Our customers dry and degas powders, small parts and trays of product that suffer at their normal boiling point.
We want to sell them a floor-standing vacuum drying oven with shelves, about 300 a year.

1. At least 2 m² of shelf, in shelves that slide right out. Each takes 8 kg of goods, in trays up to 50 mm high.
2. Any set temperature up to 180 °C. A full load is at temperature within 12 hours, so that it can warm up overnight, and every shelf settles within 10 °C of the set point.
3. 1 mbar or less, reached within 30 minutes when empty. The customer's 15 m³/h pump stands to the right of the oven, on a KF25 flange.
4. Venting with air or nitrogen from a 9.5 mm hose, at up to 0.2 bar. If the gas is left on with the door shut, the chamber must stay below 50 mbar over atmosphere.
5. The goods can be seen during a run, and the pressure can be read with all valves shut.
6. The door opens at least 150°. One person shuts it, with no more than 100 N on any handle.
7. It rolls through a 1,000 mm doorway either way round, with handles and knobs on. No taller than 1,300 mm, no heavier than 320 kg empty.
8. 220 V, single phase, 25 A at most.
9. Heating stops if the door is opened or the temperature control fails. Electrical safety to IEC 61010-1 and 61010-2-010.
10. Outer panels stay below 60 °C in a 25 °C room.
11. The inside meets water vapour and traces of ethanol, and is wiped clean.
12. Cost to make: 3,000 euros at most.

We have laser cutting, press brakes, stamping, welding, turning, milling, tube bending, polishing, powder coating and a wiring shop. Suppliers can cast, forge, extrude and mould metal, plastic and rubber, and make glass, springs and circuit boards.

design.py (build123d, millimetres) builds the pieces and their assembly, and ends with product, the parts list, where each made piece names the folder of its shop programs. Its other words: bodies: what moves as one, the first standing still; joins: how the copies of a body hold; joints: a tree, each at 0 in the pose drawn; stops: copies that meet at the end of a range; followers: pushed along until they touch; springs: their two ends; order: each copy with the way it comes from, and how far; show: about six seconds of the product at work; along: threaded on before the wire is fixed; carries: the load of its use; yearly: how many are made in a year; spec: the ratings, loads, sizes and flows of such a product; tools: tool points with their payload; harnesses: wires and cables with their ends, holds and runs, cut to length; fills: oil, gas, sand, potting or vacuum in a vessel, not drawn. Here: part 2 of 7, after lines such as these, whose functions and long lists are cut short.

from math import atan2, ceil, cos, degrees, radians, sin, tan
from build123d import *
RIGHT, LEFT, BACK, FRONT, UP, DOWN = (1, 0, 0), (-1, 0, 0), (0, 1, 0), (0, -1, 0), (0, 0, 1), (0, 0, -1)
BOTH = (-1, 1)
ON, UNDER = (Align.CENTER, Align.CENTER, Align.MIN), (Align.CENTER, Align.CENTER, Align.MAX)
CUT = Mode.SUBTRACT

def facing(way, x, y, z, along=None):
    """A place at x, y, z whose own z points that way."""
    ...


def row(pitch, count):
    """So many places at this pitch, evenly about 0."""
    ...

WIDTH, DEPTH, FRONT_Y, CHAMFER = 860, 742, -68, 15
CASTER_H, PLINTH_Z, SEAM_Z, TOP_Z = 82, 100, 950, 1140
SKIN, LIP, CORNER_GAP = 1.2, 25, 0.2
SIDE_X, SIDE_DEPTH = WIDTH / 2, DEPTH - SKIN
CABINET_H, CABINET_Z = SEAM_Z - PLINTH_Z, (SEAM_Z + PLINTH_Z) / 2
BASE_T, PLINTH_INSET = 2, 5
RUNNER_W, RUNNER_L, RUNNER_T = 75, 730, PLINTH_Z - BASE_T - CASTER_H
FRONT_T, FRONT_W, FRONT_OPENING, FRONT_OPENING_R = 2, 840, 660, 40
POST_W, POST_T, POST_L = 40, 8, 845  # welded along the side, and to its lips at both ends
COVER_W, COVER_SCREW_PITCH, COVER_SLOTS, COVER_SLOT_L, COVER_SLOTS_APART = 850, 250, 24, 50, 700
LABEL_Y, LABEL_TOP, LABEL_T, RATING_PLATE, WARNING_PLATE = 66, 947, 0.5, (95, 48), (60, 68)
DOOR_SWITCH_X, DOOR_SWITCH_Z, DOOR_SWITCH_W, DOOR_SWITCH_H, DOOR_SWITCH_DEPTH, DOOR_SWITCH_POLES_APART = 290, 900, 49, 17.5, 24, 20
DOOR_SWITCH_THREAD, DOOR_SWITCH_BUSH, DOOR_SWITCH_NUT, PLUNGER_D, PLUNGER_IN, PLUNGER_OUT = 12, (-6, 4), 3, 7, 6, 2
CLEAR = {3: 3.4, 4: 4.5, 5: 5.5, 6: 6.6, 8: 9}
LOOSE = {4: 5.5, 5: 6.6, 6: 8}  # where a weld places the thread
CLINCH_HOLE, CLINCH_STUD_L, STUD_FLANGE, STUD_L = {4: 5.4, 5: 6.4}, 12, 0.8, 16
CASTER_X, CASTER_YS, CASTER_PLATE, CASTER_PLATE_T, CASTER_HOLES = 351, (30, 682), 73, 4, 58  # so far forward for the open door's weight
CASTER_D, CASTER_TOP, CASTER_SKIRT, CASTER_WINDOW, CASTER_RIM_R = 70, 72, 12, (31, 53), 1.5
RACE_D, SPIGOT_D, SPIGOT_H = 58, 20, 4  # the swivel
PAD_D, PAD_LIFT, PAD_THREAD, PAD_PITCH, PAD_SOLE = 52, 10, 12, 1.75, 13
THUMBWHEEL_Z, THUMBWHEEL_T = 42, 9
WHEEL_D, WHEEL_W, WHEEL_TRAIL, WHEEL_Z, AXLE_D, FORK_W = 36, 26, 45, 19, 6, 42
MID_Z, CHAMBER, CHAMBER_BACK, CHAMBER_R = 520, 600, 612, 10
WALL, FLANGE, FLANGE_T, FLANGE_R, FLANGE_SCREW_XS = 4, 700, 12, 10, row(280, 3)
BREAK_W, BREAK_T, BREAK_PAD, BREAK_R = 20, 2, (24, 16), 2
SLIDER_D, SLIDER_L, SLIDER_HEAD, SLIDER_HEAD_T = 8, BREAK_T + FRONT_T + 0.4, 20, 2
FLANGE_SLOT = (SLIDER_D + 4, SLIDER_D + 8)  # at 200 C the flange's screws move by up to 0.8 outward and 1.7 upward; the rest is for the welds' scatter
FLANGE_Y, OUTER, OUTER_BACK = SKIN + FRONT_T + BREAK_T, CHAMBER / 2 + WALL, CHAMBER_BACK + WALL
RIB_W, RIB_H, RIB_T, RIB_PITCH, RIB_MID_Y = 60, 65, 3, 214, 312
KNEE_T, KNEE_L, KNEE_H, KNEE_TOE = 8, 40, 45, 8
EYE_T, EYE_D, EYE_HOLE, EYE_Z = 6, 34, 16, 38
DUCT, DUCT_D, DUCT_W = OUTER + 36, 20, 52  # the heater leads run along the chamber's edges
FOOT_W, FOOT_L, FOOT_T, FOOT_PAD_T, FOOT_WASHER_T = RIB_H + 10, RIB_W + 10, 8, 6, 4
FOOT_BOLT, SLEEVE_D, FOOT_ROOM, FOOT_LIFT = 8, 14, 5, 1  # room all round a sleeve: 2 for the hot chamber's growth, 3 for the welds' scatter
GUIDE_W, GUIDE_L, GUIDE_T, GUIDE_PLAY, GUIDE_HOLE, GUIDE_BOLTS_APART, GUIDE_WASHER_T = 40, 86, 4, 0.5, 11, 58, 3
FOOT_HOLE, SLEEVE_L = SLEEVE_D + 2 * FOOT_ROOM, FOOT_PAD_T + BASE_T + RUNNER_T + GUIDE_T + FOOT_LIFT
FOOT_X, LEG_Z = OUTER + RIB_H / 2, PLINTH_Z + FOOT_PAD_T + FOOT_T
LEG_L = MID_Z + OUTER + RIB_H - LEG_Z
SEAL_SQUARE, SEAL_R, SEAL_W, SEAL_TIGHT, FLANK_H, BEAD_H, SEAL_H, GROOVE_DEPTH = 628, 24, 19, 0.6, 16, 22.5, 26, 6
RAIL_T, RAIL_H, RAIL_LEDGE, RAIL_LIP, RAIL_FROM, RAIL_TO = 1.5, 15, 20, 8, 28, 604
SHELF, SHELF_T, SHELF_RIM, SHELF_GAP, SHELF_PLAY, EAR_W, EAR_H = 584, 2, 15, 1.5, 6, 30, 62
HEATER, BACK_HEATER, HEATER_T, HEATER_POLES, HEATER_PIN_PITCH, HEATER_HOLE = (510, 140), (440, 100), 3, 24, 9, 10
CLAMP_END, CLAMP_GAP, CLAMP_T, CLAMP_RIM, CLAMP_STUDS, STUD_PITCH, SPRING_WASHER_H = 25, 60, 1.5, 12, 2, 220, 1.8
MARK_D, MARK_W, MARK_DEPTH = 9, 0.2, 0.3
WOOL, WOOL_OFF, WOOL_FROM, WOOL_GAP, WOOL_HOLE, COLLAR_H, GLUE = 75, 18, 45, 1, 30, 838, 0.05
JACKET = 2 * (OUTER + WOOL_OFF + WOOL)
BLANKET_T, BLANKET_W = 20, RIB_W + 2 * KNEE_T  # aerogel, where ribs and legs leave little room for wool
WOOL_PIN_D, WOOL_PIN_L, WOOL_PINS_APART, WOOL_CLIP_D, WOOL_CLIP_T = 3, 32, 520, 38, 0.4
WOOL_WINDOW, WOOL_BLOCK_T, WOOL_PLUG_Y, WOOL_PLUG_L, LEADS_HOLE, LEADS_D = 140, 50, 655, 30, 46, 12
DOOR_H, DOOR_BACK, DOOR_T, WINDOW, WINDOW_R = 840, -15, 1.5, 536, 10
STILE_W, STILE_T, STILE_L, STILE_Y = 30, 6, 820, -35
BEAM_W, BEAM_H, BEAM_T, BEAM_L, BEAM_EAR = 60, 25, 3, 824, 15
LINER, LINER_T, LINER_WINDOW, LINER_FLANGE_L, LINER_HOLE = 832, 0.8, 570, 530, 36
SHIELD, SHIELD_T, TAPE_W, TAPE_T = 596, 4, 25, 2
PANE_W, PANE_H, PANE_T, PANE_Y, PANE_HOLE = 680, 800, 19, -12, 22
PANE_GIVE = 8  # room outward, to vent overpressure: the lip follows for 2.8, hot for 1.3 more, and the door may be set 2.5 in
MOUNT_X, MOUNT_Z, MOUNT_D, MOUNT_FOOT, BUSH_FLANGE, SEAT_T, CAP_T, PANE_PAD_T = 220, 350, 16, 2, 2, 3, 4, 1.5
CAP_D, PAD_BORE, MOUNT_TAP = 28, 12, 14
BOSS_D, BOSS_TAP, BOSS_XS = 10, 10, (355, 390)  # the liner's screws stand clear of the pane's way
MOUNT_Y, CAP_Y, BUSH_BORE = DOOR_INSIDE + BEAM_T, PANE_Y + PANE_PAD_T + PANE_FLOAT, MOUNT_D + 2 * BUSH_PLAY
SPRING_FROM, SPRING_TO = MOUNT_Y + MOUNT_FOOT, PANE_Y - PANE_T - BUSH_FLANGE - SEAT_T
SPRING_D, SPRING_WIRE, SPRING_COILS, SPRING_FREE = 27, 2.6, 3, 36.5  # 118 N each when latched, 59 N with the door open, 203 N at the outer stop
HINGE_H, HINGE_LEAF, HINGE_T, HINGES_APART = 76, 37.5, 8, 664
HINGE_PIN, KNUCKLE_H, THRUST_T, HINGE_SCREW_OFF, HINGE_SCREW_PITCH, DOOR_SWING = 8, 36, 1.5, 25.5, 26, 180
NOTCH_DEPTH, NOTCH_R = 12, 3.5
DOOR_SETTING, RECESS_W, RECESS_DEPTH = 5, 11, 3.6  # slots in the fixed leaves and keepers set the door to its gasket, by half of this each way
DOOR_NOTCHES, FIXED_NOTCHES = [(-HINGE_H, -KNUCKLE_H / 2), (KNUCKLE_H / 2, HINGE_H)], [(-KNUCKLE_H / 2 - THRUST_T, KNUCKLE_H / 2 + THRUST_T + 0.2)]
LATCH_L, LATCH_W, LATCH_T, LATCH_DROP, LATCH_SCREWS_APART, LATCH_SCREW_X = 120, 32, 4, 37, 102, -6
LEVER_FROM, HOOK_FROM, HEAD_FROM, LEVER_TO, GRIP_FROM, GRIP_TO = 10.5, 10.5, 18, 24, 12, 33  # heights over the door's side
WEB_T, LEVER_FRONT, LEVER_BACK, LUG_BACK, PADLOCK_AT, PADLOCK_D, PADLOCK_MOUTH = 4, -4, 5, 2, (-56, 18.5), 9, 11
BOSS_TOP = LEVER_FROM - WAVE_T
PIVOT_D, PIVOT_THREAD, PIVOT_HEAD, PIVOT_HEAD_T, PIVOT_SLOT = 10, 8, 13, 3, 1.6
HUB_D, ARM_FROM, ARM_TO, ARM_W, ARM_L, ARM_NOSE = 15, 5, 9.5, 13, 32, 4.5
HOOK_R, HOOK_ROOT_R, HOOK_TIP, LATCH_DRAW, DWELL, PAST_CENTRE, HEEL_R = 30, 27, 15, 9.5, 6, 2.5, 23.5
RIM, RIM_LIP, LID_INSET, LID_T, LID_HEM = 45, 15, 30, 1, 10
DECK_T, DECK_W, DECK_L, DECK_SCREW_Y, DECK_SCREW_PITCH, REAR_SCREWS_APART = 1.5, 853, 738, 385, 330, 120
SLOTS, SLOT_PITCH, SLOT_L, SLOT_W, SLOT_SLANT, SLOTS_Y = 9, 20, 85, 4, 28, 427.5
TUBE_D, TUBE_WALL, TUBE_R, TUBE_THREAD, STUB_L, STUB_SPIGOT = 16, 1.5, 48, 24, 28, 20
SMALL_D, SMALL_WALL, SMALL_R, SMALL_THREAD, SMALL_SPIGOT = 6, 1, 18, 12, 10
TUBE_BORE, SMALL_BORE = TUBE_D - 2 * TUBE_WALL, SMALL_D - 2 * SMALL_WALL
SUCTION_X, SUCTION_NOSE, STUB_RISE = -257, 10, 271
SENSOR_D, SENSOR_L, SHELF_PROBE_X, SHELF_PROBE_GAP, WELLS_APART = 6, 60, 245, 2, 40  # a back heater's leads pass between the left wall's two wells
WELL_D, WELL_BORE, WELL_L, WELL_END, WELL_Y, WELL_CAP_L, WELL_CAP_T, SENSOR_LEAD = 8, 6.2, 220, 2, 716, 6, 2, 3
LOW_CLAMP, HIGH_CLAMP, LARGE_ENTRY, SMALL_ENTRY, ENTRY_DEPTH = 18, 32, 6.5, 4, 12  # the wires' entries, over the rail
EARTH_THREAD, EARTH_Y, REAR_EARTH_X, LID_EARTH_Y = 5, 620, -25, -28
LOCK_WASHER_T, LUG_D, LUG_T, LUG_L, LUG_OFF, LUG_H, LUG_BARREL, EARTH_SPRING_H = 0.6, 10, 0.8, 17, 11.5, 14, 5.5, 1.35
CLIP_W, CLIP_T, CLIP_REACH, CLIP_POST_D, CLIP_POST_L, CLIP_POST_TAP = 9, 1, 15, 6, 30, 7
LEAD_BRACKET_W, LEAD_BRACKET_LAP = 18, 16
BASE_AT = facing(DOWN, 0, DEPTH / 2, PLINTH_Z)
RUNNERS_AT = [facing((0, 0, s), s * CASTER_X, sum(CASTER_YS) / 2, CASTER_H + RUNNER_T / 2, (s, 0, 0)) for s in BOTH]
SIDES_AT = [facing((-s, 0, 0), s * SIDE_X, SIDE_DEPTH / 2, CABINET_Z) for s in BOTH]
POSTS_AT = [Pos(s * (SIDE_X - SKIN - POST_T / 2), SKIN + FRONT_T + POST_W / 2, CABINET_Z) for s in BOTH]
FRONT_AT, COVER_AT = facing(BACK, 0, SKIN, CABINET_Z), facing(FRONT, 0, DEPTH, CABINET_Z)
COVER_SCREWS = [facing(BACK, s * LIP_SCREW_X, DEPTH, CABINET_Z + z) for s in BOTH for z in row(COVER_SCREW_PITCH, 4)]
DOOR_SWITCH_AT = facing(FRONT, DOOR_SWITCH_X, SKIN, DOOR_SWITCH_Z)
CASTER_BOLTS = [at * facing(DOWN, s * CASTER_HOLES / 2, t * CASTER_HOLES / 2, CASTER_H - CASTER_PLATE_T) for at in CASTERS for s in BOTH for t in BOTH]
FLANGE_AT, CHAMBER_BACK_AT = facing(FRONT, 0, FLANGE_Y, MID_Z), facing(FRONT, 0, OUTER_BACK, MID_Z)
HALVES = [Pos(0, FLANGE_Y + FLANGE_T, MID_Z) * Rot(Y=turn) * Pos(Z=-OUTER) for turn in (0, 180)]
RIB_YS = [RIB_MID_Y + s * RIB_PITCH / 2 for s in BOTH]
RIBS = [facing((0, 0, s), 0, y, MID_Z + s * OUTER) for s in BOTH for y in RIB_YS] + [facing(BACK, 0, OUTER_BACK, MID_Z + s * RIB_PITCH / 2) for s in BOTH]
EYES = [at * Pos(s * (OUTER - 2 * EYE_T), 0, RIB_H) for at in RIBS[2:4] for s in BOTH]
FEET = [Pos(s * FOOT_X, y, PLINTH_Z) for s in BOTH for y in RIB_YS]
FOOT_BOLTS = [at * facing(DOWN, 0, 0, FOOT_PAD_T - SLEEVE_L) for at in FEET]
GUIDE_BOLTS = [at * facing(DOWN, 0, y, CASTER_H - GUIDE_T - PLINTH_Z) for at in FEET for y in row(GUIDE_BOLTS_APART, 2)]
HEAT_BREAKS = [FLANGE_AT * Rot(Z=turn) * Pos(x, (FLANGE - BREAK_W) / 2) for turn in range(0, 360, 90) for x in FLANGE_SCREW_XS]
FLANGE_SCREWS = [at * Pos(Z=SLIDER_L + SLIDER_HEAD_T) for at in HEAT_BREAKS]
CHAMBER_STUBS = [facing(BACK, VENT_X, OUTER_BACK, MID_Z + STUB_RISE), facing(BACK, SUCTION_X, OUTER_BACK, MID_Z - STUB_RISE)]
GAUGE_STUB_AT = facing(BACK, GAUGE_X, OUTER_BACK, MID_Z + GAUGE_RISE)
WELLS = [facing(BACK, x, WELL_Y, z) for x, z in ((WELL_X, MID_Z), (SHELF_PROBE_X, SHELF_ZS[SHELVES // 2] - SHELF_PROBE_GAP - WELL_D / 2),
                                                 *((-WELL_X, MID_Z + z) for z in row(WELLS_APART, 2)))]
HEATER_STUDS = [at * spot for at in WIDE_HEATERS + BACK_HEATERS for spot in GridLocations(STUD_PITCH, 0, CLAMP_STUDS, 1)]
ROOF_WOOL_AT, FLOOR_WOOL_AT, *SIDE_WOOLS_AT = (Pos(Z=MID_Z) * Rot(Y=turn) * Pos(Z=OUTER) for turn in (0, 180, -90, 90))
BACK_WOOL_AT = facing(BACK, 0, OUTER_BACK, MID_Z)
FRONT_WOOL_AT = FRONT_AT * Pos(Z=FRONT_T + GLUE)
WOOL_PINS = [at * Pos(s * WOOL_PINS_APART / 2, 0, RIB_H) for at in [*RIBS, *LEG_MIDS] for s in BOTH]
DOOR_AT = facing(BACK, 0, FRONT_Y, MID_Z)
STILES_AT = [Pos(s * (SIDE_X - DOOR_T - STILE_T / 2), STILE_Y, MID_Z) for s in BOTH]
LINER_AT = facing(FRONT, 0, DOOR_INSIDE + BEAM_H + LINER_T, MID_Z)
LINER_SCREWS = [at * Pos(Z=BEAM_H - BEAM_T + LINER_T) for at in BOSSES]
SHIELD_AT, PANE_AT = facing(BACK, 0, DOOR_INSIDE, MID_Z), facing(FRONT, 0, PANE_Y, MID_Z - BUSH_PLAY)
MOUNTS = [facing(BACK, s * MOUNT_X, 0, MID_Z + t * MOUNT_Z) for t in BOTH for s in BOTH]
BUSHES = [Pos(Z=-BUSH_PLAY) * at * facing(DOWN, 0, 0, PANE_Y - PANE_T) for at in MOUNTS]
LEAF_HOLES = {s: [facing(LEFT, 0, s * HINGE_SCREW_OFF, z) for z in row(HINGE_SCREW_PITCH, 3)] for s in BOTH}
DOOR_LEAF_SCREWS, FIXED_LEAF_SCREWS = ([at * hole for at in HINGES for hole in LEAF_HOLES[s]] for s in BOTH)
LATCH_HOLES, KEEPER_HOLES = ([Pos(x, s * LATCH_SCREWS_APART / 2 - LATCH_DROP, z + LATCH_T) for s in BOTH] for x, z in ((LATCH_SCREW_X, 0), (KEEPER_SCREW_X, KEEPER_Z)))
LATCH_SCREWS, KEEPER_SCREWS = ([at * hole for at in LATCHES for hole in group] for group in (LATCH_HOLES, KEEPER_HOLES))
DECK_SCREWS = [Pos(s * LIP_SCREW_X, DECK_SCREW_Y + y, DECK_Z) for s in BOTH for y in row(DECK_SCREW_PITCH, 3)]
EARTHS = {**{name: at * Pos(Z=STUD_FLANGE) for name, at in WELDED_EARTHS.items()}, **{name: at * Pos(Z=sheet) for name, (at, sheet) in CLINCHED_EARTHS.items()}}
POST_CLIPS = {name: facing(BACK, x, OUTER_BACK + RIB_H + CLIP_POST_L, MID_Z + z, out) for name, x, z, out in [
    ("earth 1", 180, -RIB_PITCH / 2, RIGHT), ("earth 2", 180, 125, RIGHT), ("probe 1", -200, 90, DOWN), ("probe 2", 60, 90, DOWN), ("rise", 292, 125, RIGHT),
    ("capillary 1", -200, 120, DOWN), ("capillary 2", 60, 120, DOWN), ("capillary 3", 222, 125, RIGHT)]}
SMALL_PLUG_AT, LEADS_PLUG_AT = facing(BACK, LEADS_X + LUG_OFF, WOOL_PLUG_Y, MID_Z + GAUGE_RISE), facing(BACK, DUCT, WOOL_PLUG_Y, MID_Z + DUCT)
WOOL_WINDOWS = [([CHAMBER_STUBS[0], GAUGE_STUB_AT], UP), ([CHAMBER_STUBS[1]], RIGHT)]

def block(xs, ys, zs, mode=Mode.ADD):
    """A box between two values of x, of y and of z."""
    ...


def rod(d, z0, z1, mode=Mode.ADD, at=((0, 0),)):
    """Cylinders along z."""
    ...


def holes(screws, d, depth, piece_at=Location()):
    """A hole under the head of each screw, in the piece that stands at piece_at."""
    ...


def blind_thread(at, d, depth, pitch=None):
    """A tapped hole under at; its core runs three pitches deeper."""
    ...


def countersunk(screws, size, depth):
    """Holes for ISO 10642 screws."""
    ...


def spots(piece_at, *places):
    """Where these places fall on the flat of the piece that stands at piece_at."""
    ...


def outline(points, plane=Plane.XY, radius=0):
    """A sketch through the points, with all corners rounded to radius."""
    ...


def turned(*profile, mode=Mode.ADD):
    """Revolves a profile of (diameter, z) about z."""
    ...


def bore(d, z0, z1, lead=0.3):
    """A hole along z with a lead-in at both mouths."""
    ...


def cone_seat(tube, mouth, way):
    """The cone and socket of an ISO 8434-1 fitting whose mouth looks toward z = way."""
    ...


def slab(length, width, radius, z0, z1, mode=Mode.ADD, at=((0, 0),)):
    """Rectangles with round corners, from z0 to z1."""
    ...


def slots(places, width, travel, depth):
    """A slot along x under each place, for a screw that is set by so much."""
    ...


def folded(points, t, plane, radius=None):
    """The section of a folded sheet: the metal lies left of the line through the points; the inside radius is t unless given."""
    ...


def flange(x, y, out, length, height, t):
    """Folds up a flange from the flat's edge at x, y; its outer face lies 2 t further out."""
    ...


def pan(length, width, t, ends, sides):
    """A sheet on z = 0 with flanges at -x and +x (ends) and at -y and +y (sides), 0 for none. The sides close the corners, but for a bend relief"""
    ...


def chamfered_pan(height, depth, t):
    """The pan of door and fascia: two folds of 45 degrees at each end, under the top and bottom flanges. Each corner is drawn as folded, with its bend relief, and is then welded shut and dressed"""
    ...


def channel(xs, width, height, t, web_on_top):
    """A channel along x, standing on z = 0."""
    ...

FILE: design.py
# ---- Base and cabinet

def make_base_pan():
    with BuildPart() as part:
        pan(WIDTH - 2 * PLINTH_INSET, DEPTH - 2 * PLINTH_INSET, BASE_T, *[(PLINTH_Z - CASTER_H,) * 2] * 2)
        with Locations(*((s * CASTER_X, DEPTH / 2 - PLINTH_INSET) for s in BOTH)):  # the runners pass the front flange
            Box(RUNNER_W + 2, 4 * BASE_T, 2 * PLINTH_Z, mode=CUT)
        rod(FOOT_HOLE, 0, BASE_T, CUT, spots(BASE_AT, *FOOT_BOLTS))
        holes([EARTHS["cabinet"], EARTHS["to back cover"]], EARTH_THREAD, BASE_T, BASE_AT)
    return part.part


def make_runner():
    """Takes two casters and two guides below, and two of the chamber's feet above"""
    with BuildPart() as part:
        Box(RUNNER_W, RUNNER_L, RUNNER_T)
        holes(CASTER_BOLTS, 6, CASTER_PLATE_T + RUNNER_T, RUNNERS_AT[1])
        holes(GUIDE_BOLTS, 6, GUIDE_T + RUNNER_T, RUNNERS_AT[1])
        holes(FOOT_BOLTS, FOOT_HOLE, SLEEVE_L, RUNNERS_AT[1])
    return part.part


def cabinet_side(at, screws, size):
    with BuildPart() as part:
        pan(SIDE_DEPTH, CABINET_H, SKIN, (LIP, LIP), (LIP, LIP))
        rod(CLEAR[size], 0, SKIN, CUT, spots(at, *screws))
        holes(COVER_SCREWS, CLINCH_HOLE[4], 2 * SKIN, at)
        holes(DECK_SCREWS, CLINCH_HOLE[5], DECK_T + 2 * SKIN, at)
    return part.part


def make_left_side():
    return cabinet_side(SIDES_AT[0], FIXED_LEAF_SCREWS, 6)


def make_right_side():
    return cabinet_side(SIDES_AT[1], KEEPER_SCREWS, 5)


def tapped_bar(sizes, at, screws, thread):
    """An upright flat bar behind a skin, for the screws of hinges or latches"""
    with BuildPart() as part:
        Box(*sizes)
        holes(screws, thread, 3 * sizes[0], at)
    return part.part


def make_hinge_post():
    return tapped_bar((POST_T, POST_W, POST_L), POSTS_AT[0], FIXED_LEAF_SCREWS, 6)


def make_latch_post():
    return tapped_bar((POST_T, POST_W, POST_L), POSTS_AT[1], KEEPER_SCREWS, 5)


def make_front_panel():
    with BuildPart() as part:
        pan(FRONT_W, CABINET_H - 2 * SKIN, FRONT_T, (0, 0), (LIP, LIP))
        slab(FRONT_OPENING, FRONT_OPENING, FRONT_OPENING_R, 0, FRONT_T, CUT, spots(FRONT_AT, FLANGE_AT))
        slab(*FLANGE_SLOT, SLIDER_D / 2, 0, FRONT_T, CUT, spots(FRONT_AT, *FLANGE_SCREWS))
        holes([DOOR_SWITCH_AT], DOOR_SWITCH_THREAD + 0.5, FRONT_T, FRONT_AT)
    return part.part


def make_back_cover():
    """Comes off for the lines and sensors; its slots air the gap between jacket and skins"""
    flat = CABINET_H - 6 * SKIN
    with BuildPart() as part:
        Box(COVER_W, flat, SKIN, align=ON)
        for s in BOTH:
            flange(0, s * flat / 2, (0, s, 0), WIDTH - 2 * LIP - 4, RIM_LIP, SKIN)
        with BuildSketch():
            with GridLocations(SLOT_PITCH, COVER_SLOTS_APART, COVER_SLOTS, 2):
                SlotOverall(COVER_SLOT_L, SLOT_W, rotation=90)
        extrude(amount=SKIN, mode=CUT)
        holes(COVER_SCREWS, LOOSE[4], SKIN, COVER_AT)
        rod(EARTH_THREAD, 0, SKIN, CUT, spots(COVER_AT, EARTHS["back cover"]))
    return part.part


def make_door_switch():
    """The shut door's pane holds its plunger in, by as much as its two nuts set; it drops the heaters' contactor when the door opens"""
    face, nose = DOOR_SWITCH_BUSH
    with BuildPart() as part:
        slab(DOOR_SWITCH_W, DOOR_SWITCH_H, 2, face - DOOR_SWITCH_DEPTH, face)
        rod(DOOR_SWITCH_THREAD, face, nose)
        rod(PLUNGER_D + 0.1, 2 * face - PLUNGER_IN, nose, CUT)
        with Locations(*(facing(DOWN, x, 0, face - DOOR_SWITCH_DEPTH - LUG_T) for x in row(DOOR_SWITCH_POLES_APART, 2))):
            add(make_pan_screw(4, 5))
    return part.part


def make_door_switch_plunger():
    with BuildPart() as part:
        rod(PLUNGER_D, 2 * DOOR_SWITCH_BUSH[0], SKIN - PANE_Y)
        fillet(part.edges().sort_by(Axis.Z)[-1], 1.5)
    return part.part


def label(width, height):
    with BuildPart() as part:
        slab(width, height, 1, 0, LABEL_T, at=[(width / 2, -height / 2)])
    return part.part


def make_rating_plate():
    return label(*RATING_PLATE)


def make_warning_plate():
    return label(*WARNING_PLATE)


# ---- Levelling caster, about its swivel at the floor; the wheel trails at -x

def make_caster_plate():
    with BuildPart() as part:
        slab(CASTER_PLATE, CASTER_PLATE, 7, CASTER_H - CASTER_PLATE_T, CASTER_H)
        rod(RACE_D, CASTER_TOP, CASTER_H)
        rod(SPIGOT_D, CASTER_TOP - SPIGOT_H, CASTER_TOP)
        rod(PAD_THREAD + 1, 0, CASTER_H - 2, CUT)
        with GridLocations(CASTER_HOLES, CASTER_HOLES, 2, 2):
            Cylinder(3.5, CASTER_H, align=ON, mode=CUT)
    return part.part


def make_caster_housing():
    """A barrel round the pad, with a window for the thumbwheel and a fork for the wheel."""
    roof, (sill, lintel) = THUMBWHEEL_Z + THUMBWHEEL_T + PAD_LIFT, CASTER_WINDOW
    skirt, top = (CASTER_D / 2 - 3, CASTER_SKIRT), (RACE_D / 2 + 2, CASTER_TOP)
    cheek = [(-15, 65), (-WHEEL_TRAIL + 1, 54), (-WHEEL_TRAIL - 12, CASTER_SKIRT + 4), (-WHEEL_TRAIL, CASTER_SKIRT - 6), (-15, CASTER_SKIRT + 10)]
    with BuildPart() as part:
        with BuildSketch(Plane.XZ):
            with BuildLine():
                Polyline(top, (0, CASTER_TOP), (0, CASTER_SKIRT), skirt)
                ThreePointArc(skirt, (CASTER_D / 2, (sill + lintel) / 2), top)
            make_face()
            fillet(vertices().sort_by_distance(skirt)[0], 2)
        revolve(axis=Axis.Z)
        extrude(outline(cheek, Plane.XZ, 7), FORK_W / 2, both=True)
        block((-CASTER_D, -PAD_D / 2 + 4), (-WHEEL_W / 2 - 0.5, WHEEL_W / 2 + 0.5), (0, WHEEL_Z + WHEEL_D / 2 + 3), CUT)
        extrude(outline([(7, sill), (CASTER_D, sill), (CASTER_D, lintel), (7, lintel)], Plane.XZ, 9), CASTER_D, both=True, mode=CUT)
        fillet(part.edges(Select.NEW), CASTER_RIM_R)
        rod(PAD_D + 3, 0, roof, CUT)
        rod(PAD_THREAD, roof, CASTER_TOP, CUT)
        rod(SPIGOT_D + 0.1, CASTER_TOP - SPIGOT_H, CASTER_TOP, CUT)
        holes([facing(FRONT, -WHEEL_TRAIL, -FORK_W / 2, WHEEL_Z)], AXLE_D, FORK_W)
    return part.part


def make_caster_axle():
    """Riveted over outside both cheeks."""
    half = [(AXLE_D, FORK_W / 2), (AXLE_D + 1, FORK_W / 2), (AXLE_D - 1, FORK_W / 2 + 1), (0, FORK_W / 2 + 1)]
    with BuildPart() as part:
        turned(*[(d, s * z) for s in BOTH for d, z in half[::s]])
    return part.part


def make_caster_wheel():
    with BuildPart() as part:
        Cylinder(WHEEL_D / 2, WHEEL_W)
        fillet(part.edges().filter_by(GeomType.CIRCLE), 3)
        Hole(AXLE_D / 2 + 0.05)
    return part.part


def make_caster_thumbwheel():
    with BuildPart() as part:
        with BuildSketch(Plane.XY.offset(THUMBWHEEL_Z)):
            Circle(PAD_D / 2)
            with PolarLocations(PAD_D / 2 + 1, 10):
                Circle(4, mode=CUT)
            Circle(PAD_THREAD / 2, mode=CUT)
        extrude(amount=THUMBWHEEL_T)
    return part.part


def make_caster_screw():
    with BuildPart() as part:
        rod(PAD_THREAD, PAD_SOLE, CASTER_H - CASTER_PLATE_T - PAD_LIFT)
    return part.part


def make_caster_pad():
    top = CASTER_WINDOW[0]
    with BuildPart() as part:
        turned((0, 0), (PAD_D - 2, 0), (PAD_D + 2, PAD_SOLE - 4), (PAD_D, PAD_SOLE), (PAD_D, top - 3), (PAD_D - 12, top), (0, top))
        add(make_caster_screw(), mode=CUT)
    return part.part


# ---- Chamber

def stud_marks(piece_at):
    """A ring that the laser scribes round the place of each stud that holds a heater"""
    with Locations(*(piece_at.inverse() * at * Pos(Z=-MARK_DEPTH) for at in HEATER_STUDS)):
        add(make_washer(MARK_D - MARK_W, MARK_D + MARK_W, MARK_DEPTH), mode=CUT)


def make_chamber_half():
    """Floor or roof with half of each side wall; the two are butt welded and ground flush."""
    with BuildPart() as part:
        section = folded([(-OUTER, OUTER), (-OUTER, 0), (OUTER, 0), (OUTER, OUTER)], WALL, Plane.XZ, CHAMBER_R)
        extrude(section, CHAMBER_BACK - FLANGE_Y - FLANGE_T, dir=BACK)
        stud_marks(HALVES[0])
    return part.part


def make_chamber_back():
    with BuildPart() as part:
        slab(2 * OUTER, 2 * OUTER, CHAMBER_R + WALL, 0, WALL)
        holes(CHAMBER_STUBS, STUB_SPIGOT + 0.2, WALL, CHAMBER_BACK_AT)
        holes([GAUGE_STUB_AT], SMALL_SPIGOT + 0.2, WALL, CHAMBER_BACK_AT)
        rod(WELL_D + 0.1, 0, WALL, CUT, spots(CHAMBER_BACK_AT, WELLS[1]))
        stud_marks(CHAMBER_BACK_AT)
    return part.part


def flange_frame(stock=0):
    """The flange as it is cut, with stock on its front."""
    with BuildPart() as part:
        slab(FLANGE, FLANGE, FLANGE_R, -FLANGE_T, stock)
        slab(CHAMBER, CHAMBER, CHAMBER_R, -FLANGE_T, stock, CUT)
    return part.part


def make_chamber_flange():
    with BuildPart() as part:
        add(flange_frame())
        with BuildSketch():
            RectangleRounded(SEAL_SQUARE + SEAL_W, SEAL_SQUARE + SEAL_W, SEAL_R + SEAL_W / 2)
            RectangleRounded(SEAL_SQUARE - SEAL_W, SEAL_SQUARE - SEAL_W, SEAL_R - SEAL_W / 2, mode=CUT)
        extrude(amount=-GROOVE_DEPTH, mode=CUT)
        holes(HEAT_BREAKS, 5, FLANGE_T, FLANGE_AT)
    return part.part


def make_heat_break():
    """The flange bears on the painted front panel only through one of these at each screw"""
    with BuildPart() as part:
        slab(*BREAK_PAD, BREAK_R, 0, BREAK_T)
        Hole(SLIDER_D / 2 + 0.25)
    return part.part


def make_flange_bush():
    """Its screw clamps it on the flange, and the front panel slides under its head: only the feet hold the chamber"""
    top = SLIDER_L + SLIDER_HEAD_T
    with BuildPart() as part:
        turned((0, 0), (SLIDER_D - 0.4, 0), (SLIDER_D, 0.2), (SLIDER_D, SLIDER_L), (SLIDER_HEAD, SLIDER_L), (SLIDER_HEAD, top), (0, top))
        Hole(CLEAR[5] / 2)
    return part.part


def make_flange_tape():
    """Closes the gap between the heat breaks, and holds them while the chamber goes in"""
    with BuildPart() as part:
        slab(FLANGE, FLANGE, FLANGE_R, 0, BREAK_T)
        slab(FRONT_OPENING, FRONT_OPENING, FRONT_OPENING_R, 0, BREAK_T, CUT)
        with BuildSketch(), Locations(*(FLANGE_AT.inverse() * at for at in HEAT_BREAKS)):
            RectangleRounded(*BREAK_PAD, BREAK_R)
        extrude(amount=BREAK_T, mode=CUT)
    return part.part


def make_door_gasket():
    """Of 70 Shore A, drawn free: the latched pane folds the lip down by 2.8; under vacuum the bead bears the pane's 43 kN, which sinks by 2.6 more"""
    flank = (SEAL_W + SEAL_TIGHT) / 2
    lip = [(flank, FLANK_H), (flank + 4.5, SEAL_H - 1), (flank + 3, SEAL_H), (flank - 3, BEAD_H - 4.5)]
    bead = [(flank - 4.5, BEAD_H), (3 - flank, BEAD_H), (-flank, FLANK_H)]
    with BuildSketch() as centre_line:
        RectangleRounded(SEAL_SQUARE, SEAL_SQUARE, SEAL_R)
    with BuildPart() as part:
        section = outline([(SEAL_SQUARE / 2 + out, z) for out, z in [(-flank, 0), (flank, 0), *lip, *bead]], Plane.XZ)
        sweep(section, centre_line.sketch.wire())
    return part.part


def make_rib():
    """Stiffens floor, roof or back against the atmosphere"""
    with BuildPart() as part:
        channel((-OUTER, OUTER), RIB_W, RIB_H, RIB_T, True)
    return part.part

def make_leg():
    """Closes the ribs of floor and roof to a ring and runs down to a foot; its holes take the leads"""
    with BuildPart() as part:
        channel((0, LEG_L), RIB_W, RIB_H, RIB_T, True)
        holes([facing(BACK, MID_Z - LEG_Z + s * DUCT, RIB_W / 2, DUCT - OUTER) for s in BOTH], DUCT_D, RIB_W)
    return part.part


def make_knee():
    """Laps rib and leg at a corner of their ring, and leads the walls' thrust round the chamber's bend"""
    half = [(-KNEE_L, 0), (-KNEE_L, KNEE_TOE), (0, KNEE_H)]
    with BuildPart() as part:
        with BuildSketch() as plate:
            add(outline([(0, 0), *((y, x) for x, y in half), *half[::-1]]))
            fillet(plate.vertices().sort_by_distance((0, 0, 0))[0], CHAMBER_R + WALL)
        extrude(amount=KNEE_T)
    return part.part


def make_lifting_eye():
    """Stands across a roof rib and out through the jacket: a hoist lowers the finished chamber, 140 kg, into the cabinet by four of them"""
    with BuildPart() as part:
        with BuildSketch(Plane.YZ):
            with BuildLine():
                flanks = Polyline((-EYE_D / 2, EYE_Z), (-RIB_W / 2, 0), (RIB_W / 2, 0), (EYE_D / 2, EYE_Z))
                ThreePointArc(flanks @ 1, (0, EYE_Z + EYE_D / 2), flanks @ 0)
            make_face()
            with Locations((0, EYE_Z)):
                Circle(EYE_HOLE / 2, mode=CUT)
        extrude(amount=EYE_T / 2, both=True)
    return part.part


def make_lead_bush():
    """Keeps the heater leads off the edges of a leg's holes"""
    shank, end = DUCT_D - 0.2, RIB_W / 2
    with BuildPart() as part:
        turned((0, -end - 3), (shank, -end - 3), (shank, end), (DUCT_D + 6, end), (DUCT_D + 6, end + 4), (0, end + 4))
        bore(DUCT_D - 5, -end - 3, end + 4, 1)
    return part.part


def make_lead_bracket():
    """Welded on the chamber's back, it carries a clip of the heaters' leads out past the ribs' ends"""
    length = DUCT - CLIP_REACH - OUTER + LEAD_BRACKET_LAP + LEAD_BRACKET_W / 2
    with BuildPart() as part:
        slab(length, LEAD_BRACKET_W, 3, 0, WALL, at=[((LEAD_BRACKET_W - length) / 2, 0)])
        Hole(2)
    return part.part


def foot_plate(thick, hole):
    with BuildPart() as part:
        slab(FOOT_W, FOOT_L, 4, 0, thick)
        Hole(hole / 2)
    return part.part


def make_foot():
    """Welded under a leg, and tapped for a bolt from under the runner"""
    return foot_plate(FOOT_T, FOOT_BOLT)


def make_foot_pad():
    """The foot slides on it. It keeps the chamber's heat from the base, to which it is bonded hole on hole"""
    return foot_plate(FOOT_PAD_T, FOOT_HOLE)


def make_foot_sleeve():
    """The bolt clamps only this to the foot; its washer hangs clear under the guide, and keeps the chamber from lifting"""
    with BuildPart() as part:
        rod(SLEEVE_D, -SLEEVE_L, 0)
        chamfer(part.edges().filter_by(GeomType.CIRCLE), 0.3)
        Hole(CLEAR[FOOT_BOLT] / 2)
    return part.part


def make_foot_guide(foot_y):
    """Set to its cold sleeve and bolted under the runner. Its slot points at the flange's middle: four of them hold the chamber, and let it grow away from the door"""
    with BuildPart() as part:
        with BuildSketch():
            RectangleRounded(GUIDE_W, GUIDE_L, 4)
            SlotOverall(FOOT_HOLE, SLEEVE_D + GUIDE_PLAY, rotation=round(degrees(atan2(foot_y - FLANGE_Y, FOOT_X))), mode=CUT)
            with GridLocations(0, GUIDE_BOLTS_APART, 1, 2):
                Circle(GUIDE_HOLE / 2, mode=CUT)
        extrude(amount=GUIDE_T / 2, both=True)
    return part.part


def make_shelf_rail():
    with BuildPart() as part:
        section = folded([(RAIL_LEDGE + RAIL_LIP, -RAIL_LIP), (RAIL_LEDGE, 0), (0, 0), (0, -RAIL_H)], RAIL_T, Plane.XZ)
        extrude(section, (RAIL_TO - RAIL_FROM) / 2, both=True)
    return part.part


def make_shelf():
    """A pan whose side rims flare out to run between the chamber's walls. Drawn out past its middle, it hangs by two ears of its back rim under the rails or the roof above"""
    half = [(SHELF / 2, 0), (CHAMBER / 2 - SHELF_GAP, SHELF_RIM - 1)]
    with BuildPart() as part:
        extrude(folded([(s * x, z) for s in BOTH for x, z in half[::s]], SHELF_T, Plane.XZ), SHELF / 2 - 2 * SHELF_T, both=True)
        for s in BOTH:
            flange(0, s * (SHELF / 2 - 2 * SHELF_T), (0, s, 0), SHELF - 4 * SHELF_T, SHELF_RIM, SHELF_T)
        with BuildSketch(Plane.XZ.offset(-SHELF / 2)) as ears:
            with Locations((0, SHELF_RIM)), GridLocations(SHELF - 4 * SHELF_T - EAR_W, 0, 2, 1):
                Rectangle(EAR_W, EAR_H - SHELF_RIM, align=(Align.CENTER, Align.MIN))
            fillet(ears.vertices().group_by(Axis.Y)[-1], 6)
        extrude(amount=SHELF_T)
    return part.part


def stub(spigot, thread, tube, passage):
    """A weld-in compression fitting: spigot, collar, neck and thread"""
    collar, neck = 6, STUB_L - 12
    with BuildPart() as part:
        turned((passage, 1 - WALL), (passage + 2, -WALL), (spigot - 1, -WALL), (spigot, 0.5 - WALL), (spigot, 0), (spigot + 6, 0), (spigot + 6, collar - 0.5), (spigot + 5, collar),
               (thread - 3, collar), (thread - 3, neck - 1.5), (thread, neck), (thread, STUB_L - 1), (thread - 2, STUB_L), (passage, STUB_L))
        cone_seat(tube, STUB_L, 1)
    return part.part


def make_tube_stub():
    return stub(STUB_SPIGOT, TUBE_THREAD, TUBE_D, TUBE_BORE)


def make_suction_stub():
    """Its nose stands into the chamber, so that what runs down the wall stays out of the pump."""
    tip = -WALL - SUCTION_NOSE
    with BuildPart() as part:
        add(make_tube_stub())
        turned((TUBE_BORE, tip + 0.5), (TUBE_BORE + 1, tip), (TUBE_D, tip), (TUBE_D + 1, tip + 0.5), (TUBE_D + 1, 0), (TUBE_BORE, 0))
    return part.part


def make_gauge_stub():
    return stub(SMALL_SPIGOT, SMALL_THREAD, SMALL_D, SMALL_BORE)


def make_well():
    """A closed tube whose mouth stands out behind the jacket; its sensor is pushed in to the end"""
    with BuildPart() as part:
        rod(WELL_D, -WELL_L, 0)
        fillet(part.edges().sort_by(Axis.Z)[0], WELL_END)
        rod(WELL_BORE, WELL_END - WELL_L, 0, CUT)
    return part.part


def make_well_cap():
    """Grips the well and the lead; the sleeving under it keeps the sensor at the well's end. For the capillary both are slit"""
    with BuildPart() as part:
        rod(WELL_D + 2 * WELL_CAP_T, -WELL_CAP_L, WELL_CAP_T)
        fillet(part.edges().sort_by(Axis.Z)[-1], WELL_CAP_T / 2)
        rod(WELL_D - 0.4, -WELL_CAP_L, 0, CUT)
        Hole(SENSOR_LEAD / 2)
    return part.part


def make_sensor():
    with BuildPart() as part:
        rod(SENSOR_D, WELL_END - WELL_L, WELL_END - WELL_L + SENSOR_L)
    return part.part


def make_heater(length, width):
    """A sheathed mica plate that fills its bay between the ribs. Its ceramic terminal block has two clamps a pole, one for the lead in and one for the lead onward"""
    with BuildPart() as part:
        Box(length, width, HEATER_T, align=ON)
        block((length / 2 - 22, length / 2), (-HEATER_POLES, HEATER_POLES), (0, 16))
        holes([facing(RIGHT, length / 2, y, WOOL_OFF / 2) for y in row(HEATER_PIN_PITCH, 4)], SMALL_ENTRY, ENTRY_DEPTH)
        rod(5, 13, 16, CUT, [(length / 2 - 8, y) for y in row(HEATER_PIN_PITCH, 4)])
        with GridLocations(STUD_PITCH, 0, CLAMP_STUDS, 1):
            Hole(HEATER_HOLE / 2)
    return part.part


def heater_clamp(length, width, rims):
    """Presses a heater flat on its wall; rims are the middle and the length of each stretch of rim"""
    with BuildPart() as part:
        Box(length - 2 * CLAMP_END, width - 2 * CLAMP_T, CLAMP_T, align=ON)
        for s in BOTH:
            for x, stretch in rims:
                flange(x, s * (width / 2 - CLAMP_T), (0, s, 0), stretch, CLAMP_RIM, CLAMP_T)
        with GridLocations(STUD_PITCH, 0, CLAMP_STUDS, 1):
            Hole(LOOSE[6] / 2)
    return part.part


def make_heater_clamp():
    """Its rims leave a gap midway between the studs, where they bear nothing, for the sensors' wells."""
    stretch = HEATER[0] / 2 - CLAMP_END - CLAMP_GAP / 2
    return heater_clamp(*HEATER, [(x, stretch) for x in row(stretch + CLAMP_GAP, 2)])


def make_back_clamp():
    return heater_clamp(*BACK_HEATER, [(0, BACK_HEATER[0] - 2 * CLAMP_END)])


def wall_wool(at, width):
    """A slab of the jacket, from its wall outward: it lies on the ribs' blankets, clear of the heaters, and is grooved for knees and leads"""
    end, ducts = OUTER_BACK + WOOL_OFF, OUTER + DUCT_W
    cover = round(at.x_axis.direction.Z) * (WOOL_OFF + WOOL - RIB_H - WOOL_GAP)  # a side's slab closes over the legs' tops
    with BuildPart() as part:
        block((-width / 2, width / 2), (WOOL_FROM, end), (WOOL_OFF, WOOL_OFF + WOOL))
        with Locations(*((-cover, y) for y in RIB_YS)):
            Box(width, RIB_W + 2 * (KNEE_T + WOOL_GAP), RIB_H + BLANKET_T, align=ON, mode=CUT)
        for s in BOTH:
            block((s * OUTER, s * ducts), (WOOL_FROM, end), (0, DUCT_W), CUT)
        block((-ducts, ducts), (CHAMBER_BACK, end), (0, DUCT_W), CUT)
        pin_holes(at)
    return part.part


def pin_holes(wool_at):
    with Locations(*(wool_at.inverse() * pin for pin in WOOL_PINS)):
        add(make_wool_pin(), mode=CUT)


def make_side_wool(side):
    return wall_wool(SIDE_WOOLS_AT[side == RIGHT], JACKET)


def make_roof_wool():
    with BuildPart() as part:
        add(wall_wool(ROOF_WOOL_AT, JACKET - 2 * WOOL))
        slab(EYE_T + WOOL_GAP, RIB_W + WOOL_GAP, WOOL_GAP, 0, WOOL_OFF + WOOL, CUT, spots(ROOF_WOOL_AT, *EYES))
    return part.part


def make_floor_wool():
    with BuildPart() as part:
        add(wall_wool(FLOOR_WOOL_AT, JACKET - 2 * WOOL))
        slab(FOOT_W + 2 * WOOL_GAP, FOOT_L + 2 * WOOL_GAP, WOOL_GAP, 0, WOOL_OFF + WOOL, CUT, spots(FLOOR_WOOL_AT, *FEET))
    return part.part


def make_front_wool(side):
    """Half of the collar that closes the jacket round the chamber's flange, and keeps its hot air from the painted skins and the door switch"""
    thick, (x, y) = WOOL_FROM - FRONT_WOOL_AT.position.Y, spots(FRONT_WOOL_AT, DOOR_SWITCH_AT)[0]
    with BuildPart() as part:
        slab(FRONT_W, COLLAR_H, WOOL_GAP, 0, thick)
        slab(FLANGE + 2 * WOOL_GAP, FLANGE + 2 * WOOL_GAP, FLANGE_R, 0, thick, CUT, spots(FRONT_WOOL_AT, FLANGE_AT))
        block([x + s * (DOOR_SWITCH_W / 2 + WOOL_GAP) for s in BOTH], (-CABINET_H / 2, y + DOOR_SWITCH_H / 2 + WOOL_GAP), (0, thick), CUT)
        split(bisect_by=Plane((0, 0, 0), z_dir=side))
    return part.part


def wool_window(stubs):
    """The room that a crowfoot spanner sweeps round the nuts of these stubs, with 20 to spare"""
    xs, ys = zip(*spots(BACK_WOOL_AT, *stubs))
    with BuildSketch(Plane.XY.offset(WOOL_OFF + WOOL)) as sketch, Locations(((xs[0] + xs[-1]) / 2, ys[0])):
        RectangleRounded(xs[-1] - xs[0] + WOOL_WINDOW, WOOL_WINDOW, 10)
    return sketch.sketch


def make_wool_block(stubs, way):
    """Shuts a window after the leak test, and pulls out again. It is cut larger than the window, which squeezes its slits shut round the lines"""
    with BuildPart() as part:
        extrude(wool_window(stubs), WOOL_BLOCK_T, dir=DOWN)
        for at, tube in zip(stubs, (TUBE_D, SMALL_D)):
            slit = BACK_WOOL_AT.inverse() * facing(BACK, *at.position, way) * Pos(WOOL_WINDOW / 2, 0, WOOL_OFF + WOOL)
            slots([slit], tube + WOOL_GAP, WOOL_WINDOW, WOOL)
    return part.part


def make_back_wool():
    """Its windows stay open until the lines' nuts are tight"""
    with BuildPart() as part:
        with Locations((0, 0, WOOL_OFF)):
            Box(JACKET, JACKET, WOOL, align=ON)
        with GridLocations(0, RIB_PITCH, 1, 2):
            Box(2 * (OUTER + WOOL_GAP), RIB_W + 2 * WOOL_GAP, RIB_H + BLANKET_T, align=ON, mode=CUT)
        for stubs, _ in WOOL_WINDOWS:
            extrude(wool_window(stubs), WOOL, dir=DOWN, mode=CUT)
        rod(WELL_D + WOOL_GAP, 0, WOOL_OFF + WOOL, CUT, spots(BACK_WOOL_AT, *WELLS))
        rod(WOOL_HOLE, 0, WOOL_OFF + WOOL, CUT, spots(BACK_WOOL_AT, SMALL_PLUG_AT))
        rod(LEADS_HOLE, 0, WOOL_OFF + WOOL, CUT, spots(BACK_WOOL_AT, LEADS_PLUG_AT))
        rod(CLIP_POST_D + 2 * WOOL_GAP, 0, WOOL_OFF + WOOL, CUT, spots(BACK_WOOL_AT, *POST_CLIPS.values()))
        pin_holes(BACK_WOOL_AT)
    return part.part


def make_wool_plug(hole, leads):
    """Keeps the jacket's hot air in. It is cut larger than its hole, which squeezes its slit shut round the leads"""
    with BuildPart() as part:
        rod(hole, 0, WOOL_PLUG_L)
        slots([Pos(hole / 2, 0, WOOL_PLUG_L)], leads, hole, WOOL_PLUG_L)
    return part.part


def rib_blanket(xs, width):
    """Aerogel on the crest of a rib or leg; the wool's pins pass it, and the wool holds it down"""
    with BuildPart() as part:
        block(xs, (-width / 2, width / 2), (RIB_H, RIB_H + BLANKET_T))
        rod(WOOL_PIN_D + 2 * WOOL_GAP, RIB_H, RIB_H + BLANKET_T, CUT, [(x, 0) for x in row(WOOL_PINS_APART, 2)])
    return part.part


def make_leg_blanket():
    return rib_blanket((-JACKET / 2, OUTER + RIB_H), BLANKET_W)


def make_floor_blanket():
    """Ends short of the feet"""
    end = FOOT_X - FOOT_W / 2 - WOOL_GAP
    return rib_blanket((-end, end), BLANKET_W)


def make_roof_blanket():
    """Slit for the lifting eyes"""
    end = OUTER + WOOL_OFF
    with BuildPart() as part:
        add(rib_blanket((-end, end), BLANKET_W))
        slab(EYE_T + WOOL_GAP, RIB_W + WOOL_GAP, WOOL_GAP, RIB_H, RIB_H + BLANKET_T, CUT, spots(RIBS[2], *EYES))
    return part.part


def make_back_blanket(rib):
    """Holed for the clips' posts on this rib"""
    with BuildPart() as part:
        add(rib_blanket((-OUTER, OUTER), RIB_W))
        rod(CLIP_POST_D + 2 * WOOL_GAP, RIB_H, RIB_H + BLANKET_T, CUT, spots(rib, *POST_CLIPS.values()))
    return part.part


def make_wool_pin():
    with BuildPart() as part:
        add(make_weld_stud(WOOL_PIN_D, WOOL_PIN_L))
        chamfer(part.edges().sort_by(Axis.Z)[-1], 0.4 * WOOL_PIN_D)
    return part.part


# ---- Door

def make_door_pan():
    with BuildPart() as part:
        chamfered_pan(DOOR_H, DOOR_BACK - FRONT_Y, DOOR_T)
        slab(WINDOW, WINDOW, WINDOW_R, 0, DOOR_T, CUT)
        holes(DOOR_LEAF_SCREWS, CLEAR[6], HINGE_T + DOOR_T, DOOR_AT)
        holes(LATCH_SCREWS, CLEAR[5], LATCH_T + DOOR_T, DOOR_AT)
    return part.part


def make_hinge_stile():
    return tapped_bar((STILE_T, STILE_W, STILE_L), STILES_AT[0], DOOR_LEAF_SCREWS, 6)


def make_latch_stile():
    return tapped_bar((STILE_T, STILE_W, STILE_L), STILES_AT[1], LATCH_SCREWS, 5)


def make_door_beam():
    """Leads the pane's weight and the springs' push to the stiles, to which the ears of its flanges are welded"""
    with BuildPart() as part:
        pan(BEAM_L, BEAM_W, BEAM_T, (0, 0), (BEAM_H, BEAM_H))
        with Locations((0, 0, BEAM_H)), GridLocations(0, BEAM_W - BEAM_T, 1, 2):
            Box(WIDTH - 2 * (DOOR_T + STILE_T), BEAM_T, BEAM_EAR, align=UNDER)
    return part.part


def make_door_boss():
    """Welded into a beam, it takes a screw of the liner"""
    with BuildPart() as part:
        rod(BOSS_D, 0, BEAM_H - BEAM_T)
        chamfer(part.edges().sort_by(Axis.Z)[-1], 0.5)
        blind_thread(Pos(Z=BEAM_H - BEAM_T), 4, BOSS_TAP)
    return part.part


def make_door_liner():
    """Closes the door from behind; four flanges line the window and back the shield"""
    edge = LINER_WINDOW / 2 + 2 * LINER_T
    with BuildPart() as part:
        slab(LINER, LINER, 3, 0, LINER_T)
        block((-edge, edge), (-edge, edge), (0, LINER_T), CUT)
        for out in (RIGHT, LEFT, BACK, FRONT):
            flange(-edge * out[0], -edge * out[1], out, LINER_FLANGE_L, BEAM_H + LINER_T - SHIELD_T - TAPE_T, LINER_T)
        rod(LINER_HOLE, 0, LINER_T, CUT, spots(LINER_AT, *MOUNTS))
        holes(LINER_SCREWS, CLEAR[4], LINER_T, LINER_AT)
    return part.part


def make_glazing_tape():
    with BuildPart() as part:
        slab(SHIELD, SHIELD, 8, 0, TAPE_T)
        slab(SHIELD - 2 * TAPE_W, SHIELD - 2 * TAPE_W, 2, 0, TAPE_T, CUT)
    return part.part


def make_shield():
    """Keeps hands off the hot pane, and splinters in if it breaks."""
    with BuildPart() as part:
        slab(SHIELD, SHIELD, 8, 0, SHIELD_T)
    return part.part


def make_pane():
    with BuildPart() as part:
        slab(PANE_W, PANE_H, 15, 0, PANE_T)
        chamfer(part.edges().filter_by(Plane.XY), 1.5)
        rod(PANE_HOLE, 0, PANE_T, CUT, spots(PANE_AT, *BUSHES))
    return part.part


def make_pane_post():
    """Foot, spring guide and shank; the pane floats between the guide's shoulder and the cap"""
    shoulder, seat, top = SPRING_TO - PANE_GIVE - MOUNT_Y, CAP_Y - PANE_PAD_T - MOUNT_Y, CAP_Y - MOUNT_Y
    guide, shank, spigot = SPRING_D - 2 * SPRING_WIRE - 1.5, MOUNT_D - 0.2, PAD_BORE - 0.2
    with BuildPart() as part:
        turned((0, 0), (SPRING_D + 2, 0), (SPRING_D + 2, MOUNT_FOOT), (guide, MOUNT_FOOT), (guide, shoulder), (shank, shoulder), (shank, seat - 1), (shank - 1, seat),
               (spigot, seat), (spigot, top - 0.3), (spigot - 0.6, top), (0, top))
        blind_thread(Pos(Z=top), 5, MOUNT_TAP)
    return part.part


def make_pane_bush():
    """Keeps the glass off its post and off the spring's washer"""
    shank, tip = PANE_HOLE - 0.3, 1 - PANE_T
    with BuildPart() as part:
        turned((0, tip), (shank - 1.2, tip), (shank, tip + 1), (shank, 0), (CAP_D + 1, 0), (CAP_D + 1, BUSH_FLANGE), (0, BUSH_FLANGE))
        bore(BUSH_BORE, tip, BUSH_FLANGE)
    return part.part


def ring(inside, outside, length):
    """A turned ring with a lead-in at its lower mouth."""
    with BuildPart() as part:
        turned((inside + 0.6, 0), (outside, 0), (outside, length), (inside, length), (inside, 0.3))
    return part.part


def make_pane_pad():
    """Keeps the glass off the cap while the door is open"""
    return ring(PAD_BORE, CAP_D, PANE_PAD_T)


def make_pane_cap():
    """Holds the pane on its post against the spring"""
    with BuildPart() as part:
        turned((0, 0), (CAP_D, 0), (CAP_D, CAP_T - 1), (CAP_D - 2, CAP_T), (0, CAP_T))
        countersunk([Pos(Z=CAP_T)], 5, CAP_T)
    return part.part


def make_pane_spring():
    """A coil with closed ends, drawn as its envelope with the door latched"""
    with BuildPart() as part:
        rod(SPRING_D, 0, SPRING_TO - SPRING_FROM)
        Hole(SPRING_D / 2 - SPRING_WIRE)
    return part.part


# ---- Hinge, about its pin

def leaf_casting(way, notches, stock=0):
    """A leaf toward y = way with its knuckles; the leaves' faces meet when the door is right round."""
    with BuildPart() as part:
        block((0, HINGE_T), (0, way * HINGE_LEAF), (-HINGE_H / 2, HINGE_H / 2))
        fillet(part.edges().filter_by(Axis.X).group_by(Axis.Y)[way > 0], 2)
        Cylinder(HINGE_T, HINGE_H)
        with BuildSketch(Plane.YZ) as cleared:
            for low, high in notches:
                with Locations((0, (low + high) / 2)):
                    RectangleRounded(2 * (NOTCH_DEPTH - stock), high - low - 2 * stock, NOTCH_R - stock)
        extrude(cleared.sketch, HINGE_T, both=True, mode=CUT)
    return part.part


def hinge_leaf(way, notches):
    with BuildPart() as part:
        add(leaf_casting(way, notches))
        Hole(HINGE_PIN / 2)
        turned((0, HINGE_H / 2), (HINGE_PIN + 1, HINGE_H / 2), (0, (HINGE_H - HINGE_PIN - 1) / 2), mode=CUT)  # the pin's lead-in
    return part.part


def make_door_leaf():
    with BuildPart() as part:
        add(hinge_leaf(-1, DOOR_NOTCHES))
        countersunk(LEAF_HOLES[-1], 6, HINGE_T)
    return part.part


def make_fixed_leaf():
    """Its screws lie sunk in slots"""
    with BuildPart() as part:
        add(hinge_leaf(1, FIXED_NOTCHES))
        slots(LEAF_HOLES[1], CLEAR[6], DOOR_SETTING, HINGE_T)
        slots(LEAF_HOLES[1], RECESS_W, DOOR_SETTING, RECESS_DEPTH)
    return part.part


def make_hinge_pin():
    shank, end = HINGE_PIN - 0.05, HINGE_H / 2
    with BuildPart() as part:
        turned((0, -end - 3), (shank - 1, -end - 3), (shank, -end - 2.5), (shank, end), (13, end), (13, end + 1.5), (11, end + 2.5), (0, end + 2.5))
        turned((6, -end - 0.9), (9, -end - 0.9), (9, -end - 0.15), (6, -end - 0.15), mode=CUT)  # groove for DIN 6799 6
    return part.part


def make_thrust_washer():
    """Bears the door's weight between the knuckles"""
    return ring(HINGE_PIN + 0.2, 2 * HINGE_T - 0.5, THRUST_T)


# ---- Latch, about its pivot on the door's side: x runs toward the cabinet, y up, z outward

def latch_plate(x0, width, z=0, thick=LATCH_T):
    slab(width, LATCH_L, 3, z, z + thick, at=[(x0 + width / 2, -LATCH_DROP)])


def inside_corners(solid):
    """The edges at which two faces meet in a hollow."""
    def hollow(edge):
        normals = [face.normal_at(edge @ 0.5) for face in solid.faces() if edge in face.edges()]
        return (normals[0] - normals[-1]).length > 0.3 and solid.is_inside(edge @ 0.5 + (normals[0] - normals[-1]) * 0.02)

    return solid.edges().filter_by(hollow)


def padlock_hole():
    holes([facing(RIGHT, LATCH_W / 2, *PADLOCK_AT)], PADLOCK_D, LATCH_W)


def latch_base_casting(stock=0):
    """The padlock lug stops the lever's web when shut and its hook when open."""
    lug = [(-HEEL_R - 1, 1), (-HEEL_R - 1, 16), (-40, 16), (-48, 25.5), (-65, 25.5), (-73, 8), (-73, 1)]
    with BuildPart() as part:
        latch_plate(-LATCH_W / 2, LATCH_W)
        rod(HUB_D, 0, BOSS_TOP + stock)
        extrude(outline(lug, Plane.YZ.offset(LEVER_FRONT), 2), LUG_BACK - LEVER_FRONT, dir=RIGHT)
        fillet(part.faces().filter_by(Plane.XY).filter_by_position(Axis.Z, LATCH_T - 0.1, LATCH_T + 0.1).edges(), 0.8)
    return part.part


def make_latch_base():
    with BuildPart() as part:
        add(latch_base_casting())
        padlock_hole()
        rod(PIVOT_THREAD, 0, BOSS_TOP, CUT)
        countersunk(LATCH_HOLES, 5, LATCH_T)
    return part.part


def lever_outlines():
    """The arm with its grip, and the web that takes the padlock, on the plane where they meet."""
    arm = [(-15, HEAD_FROM), (-15, LEVER_TO), (-26, LEVER_TO), (-44, GRIP_TO), (-109, GRIP_TO), (-120, GRIP_FROM), (-75.5, GRIP_FROM), (-68, 26.5), (-46, 26.5), (-39, HEAD_FROM)]
    web = [(-16, LATCH_T + 1), (-22, 20), (-45, 30.5), (-72, 30.5), (-81, LATCH_T + 1)]
    return [outline(points, Plane.YZ.offset(LEVER_FRONT), 2) for points in (arm, web)]
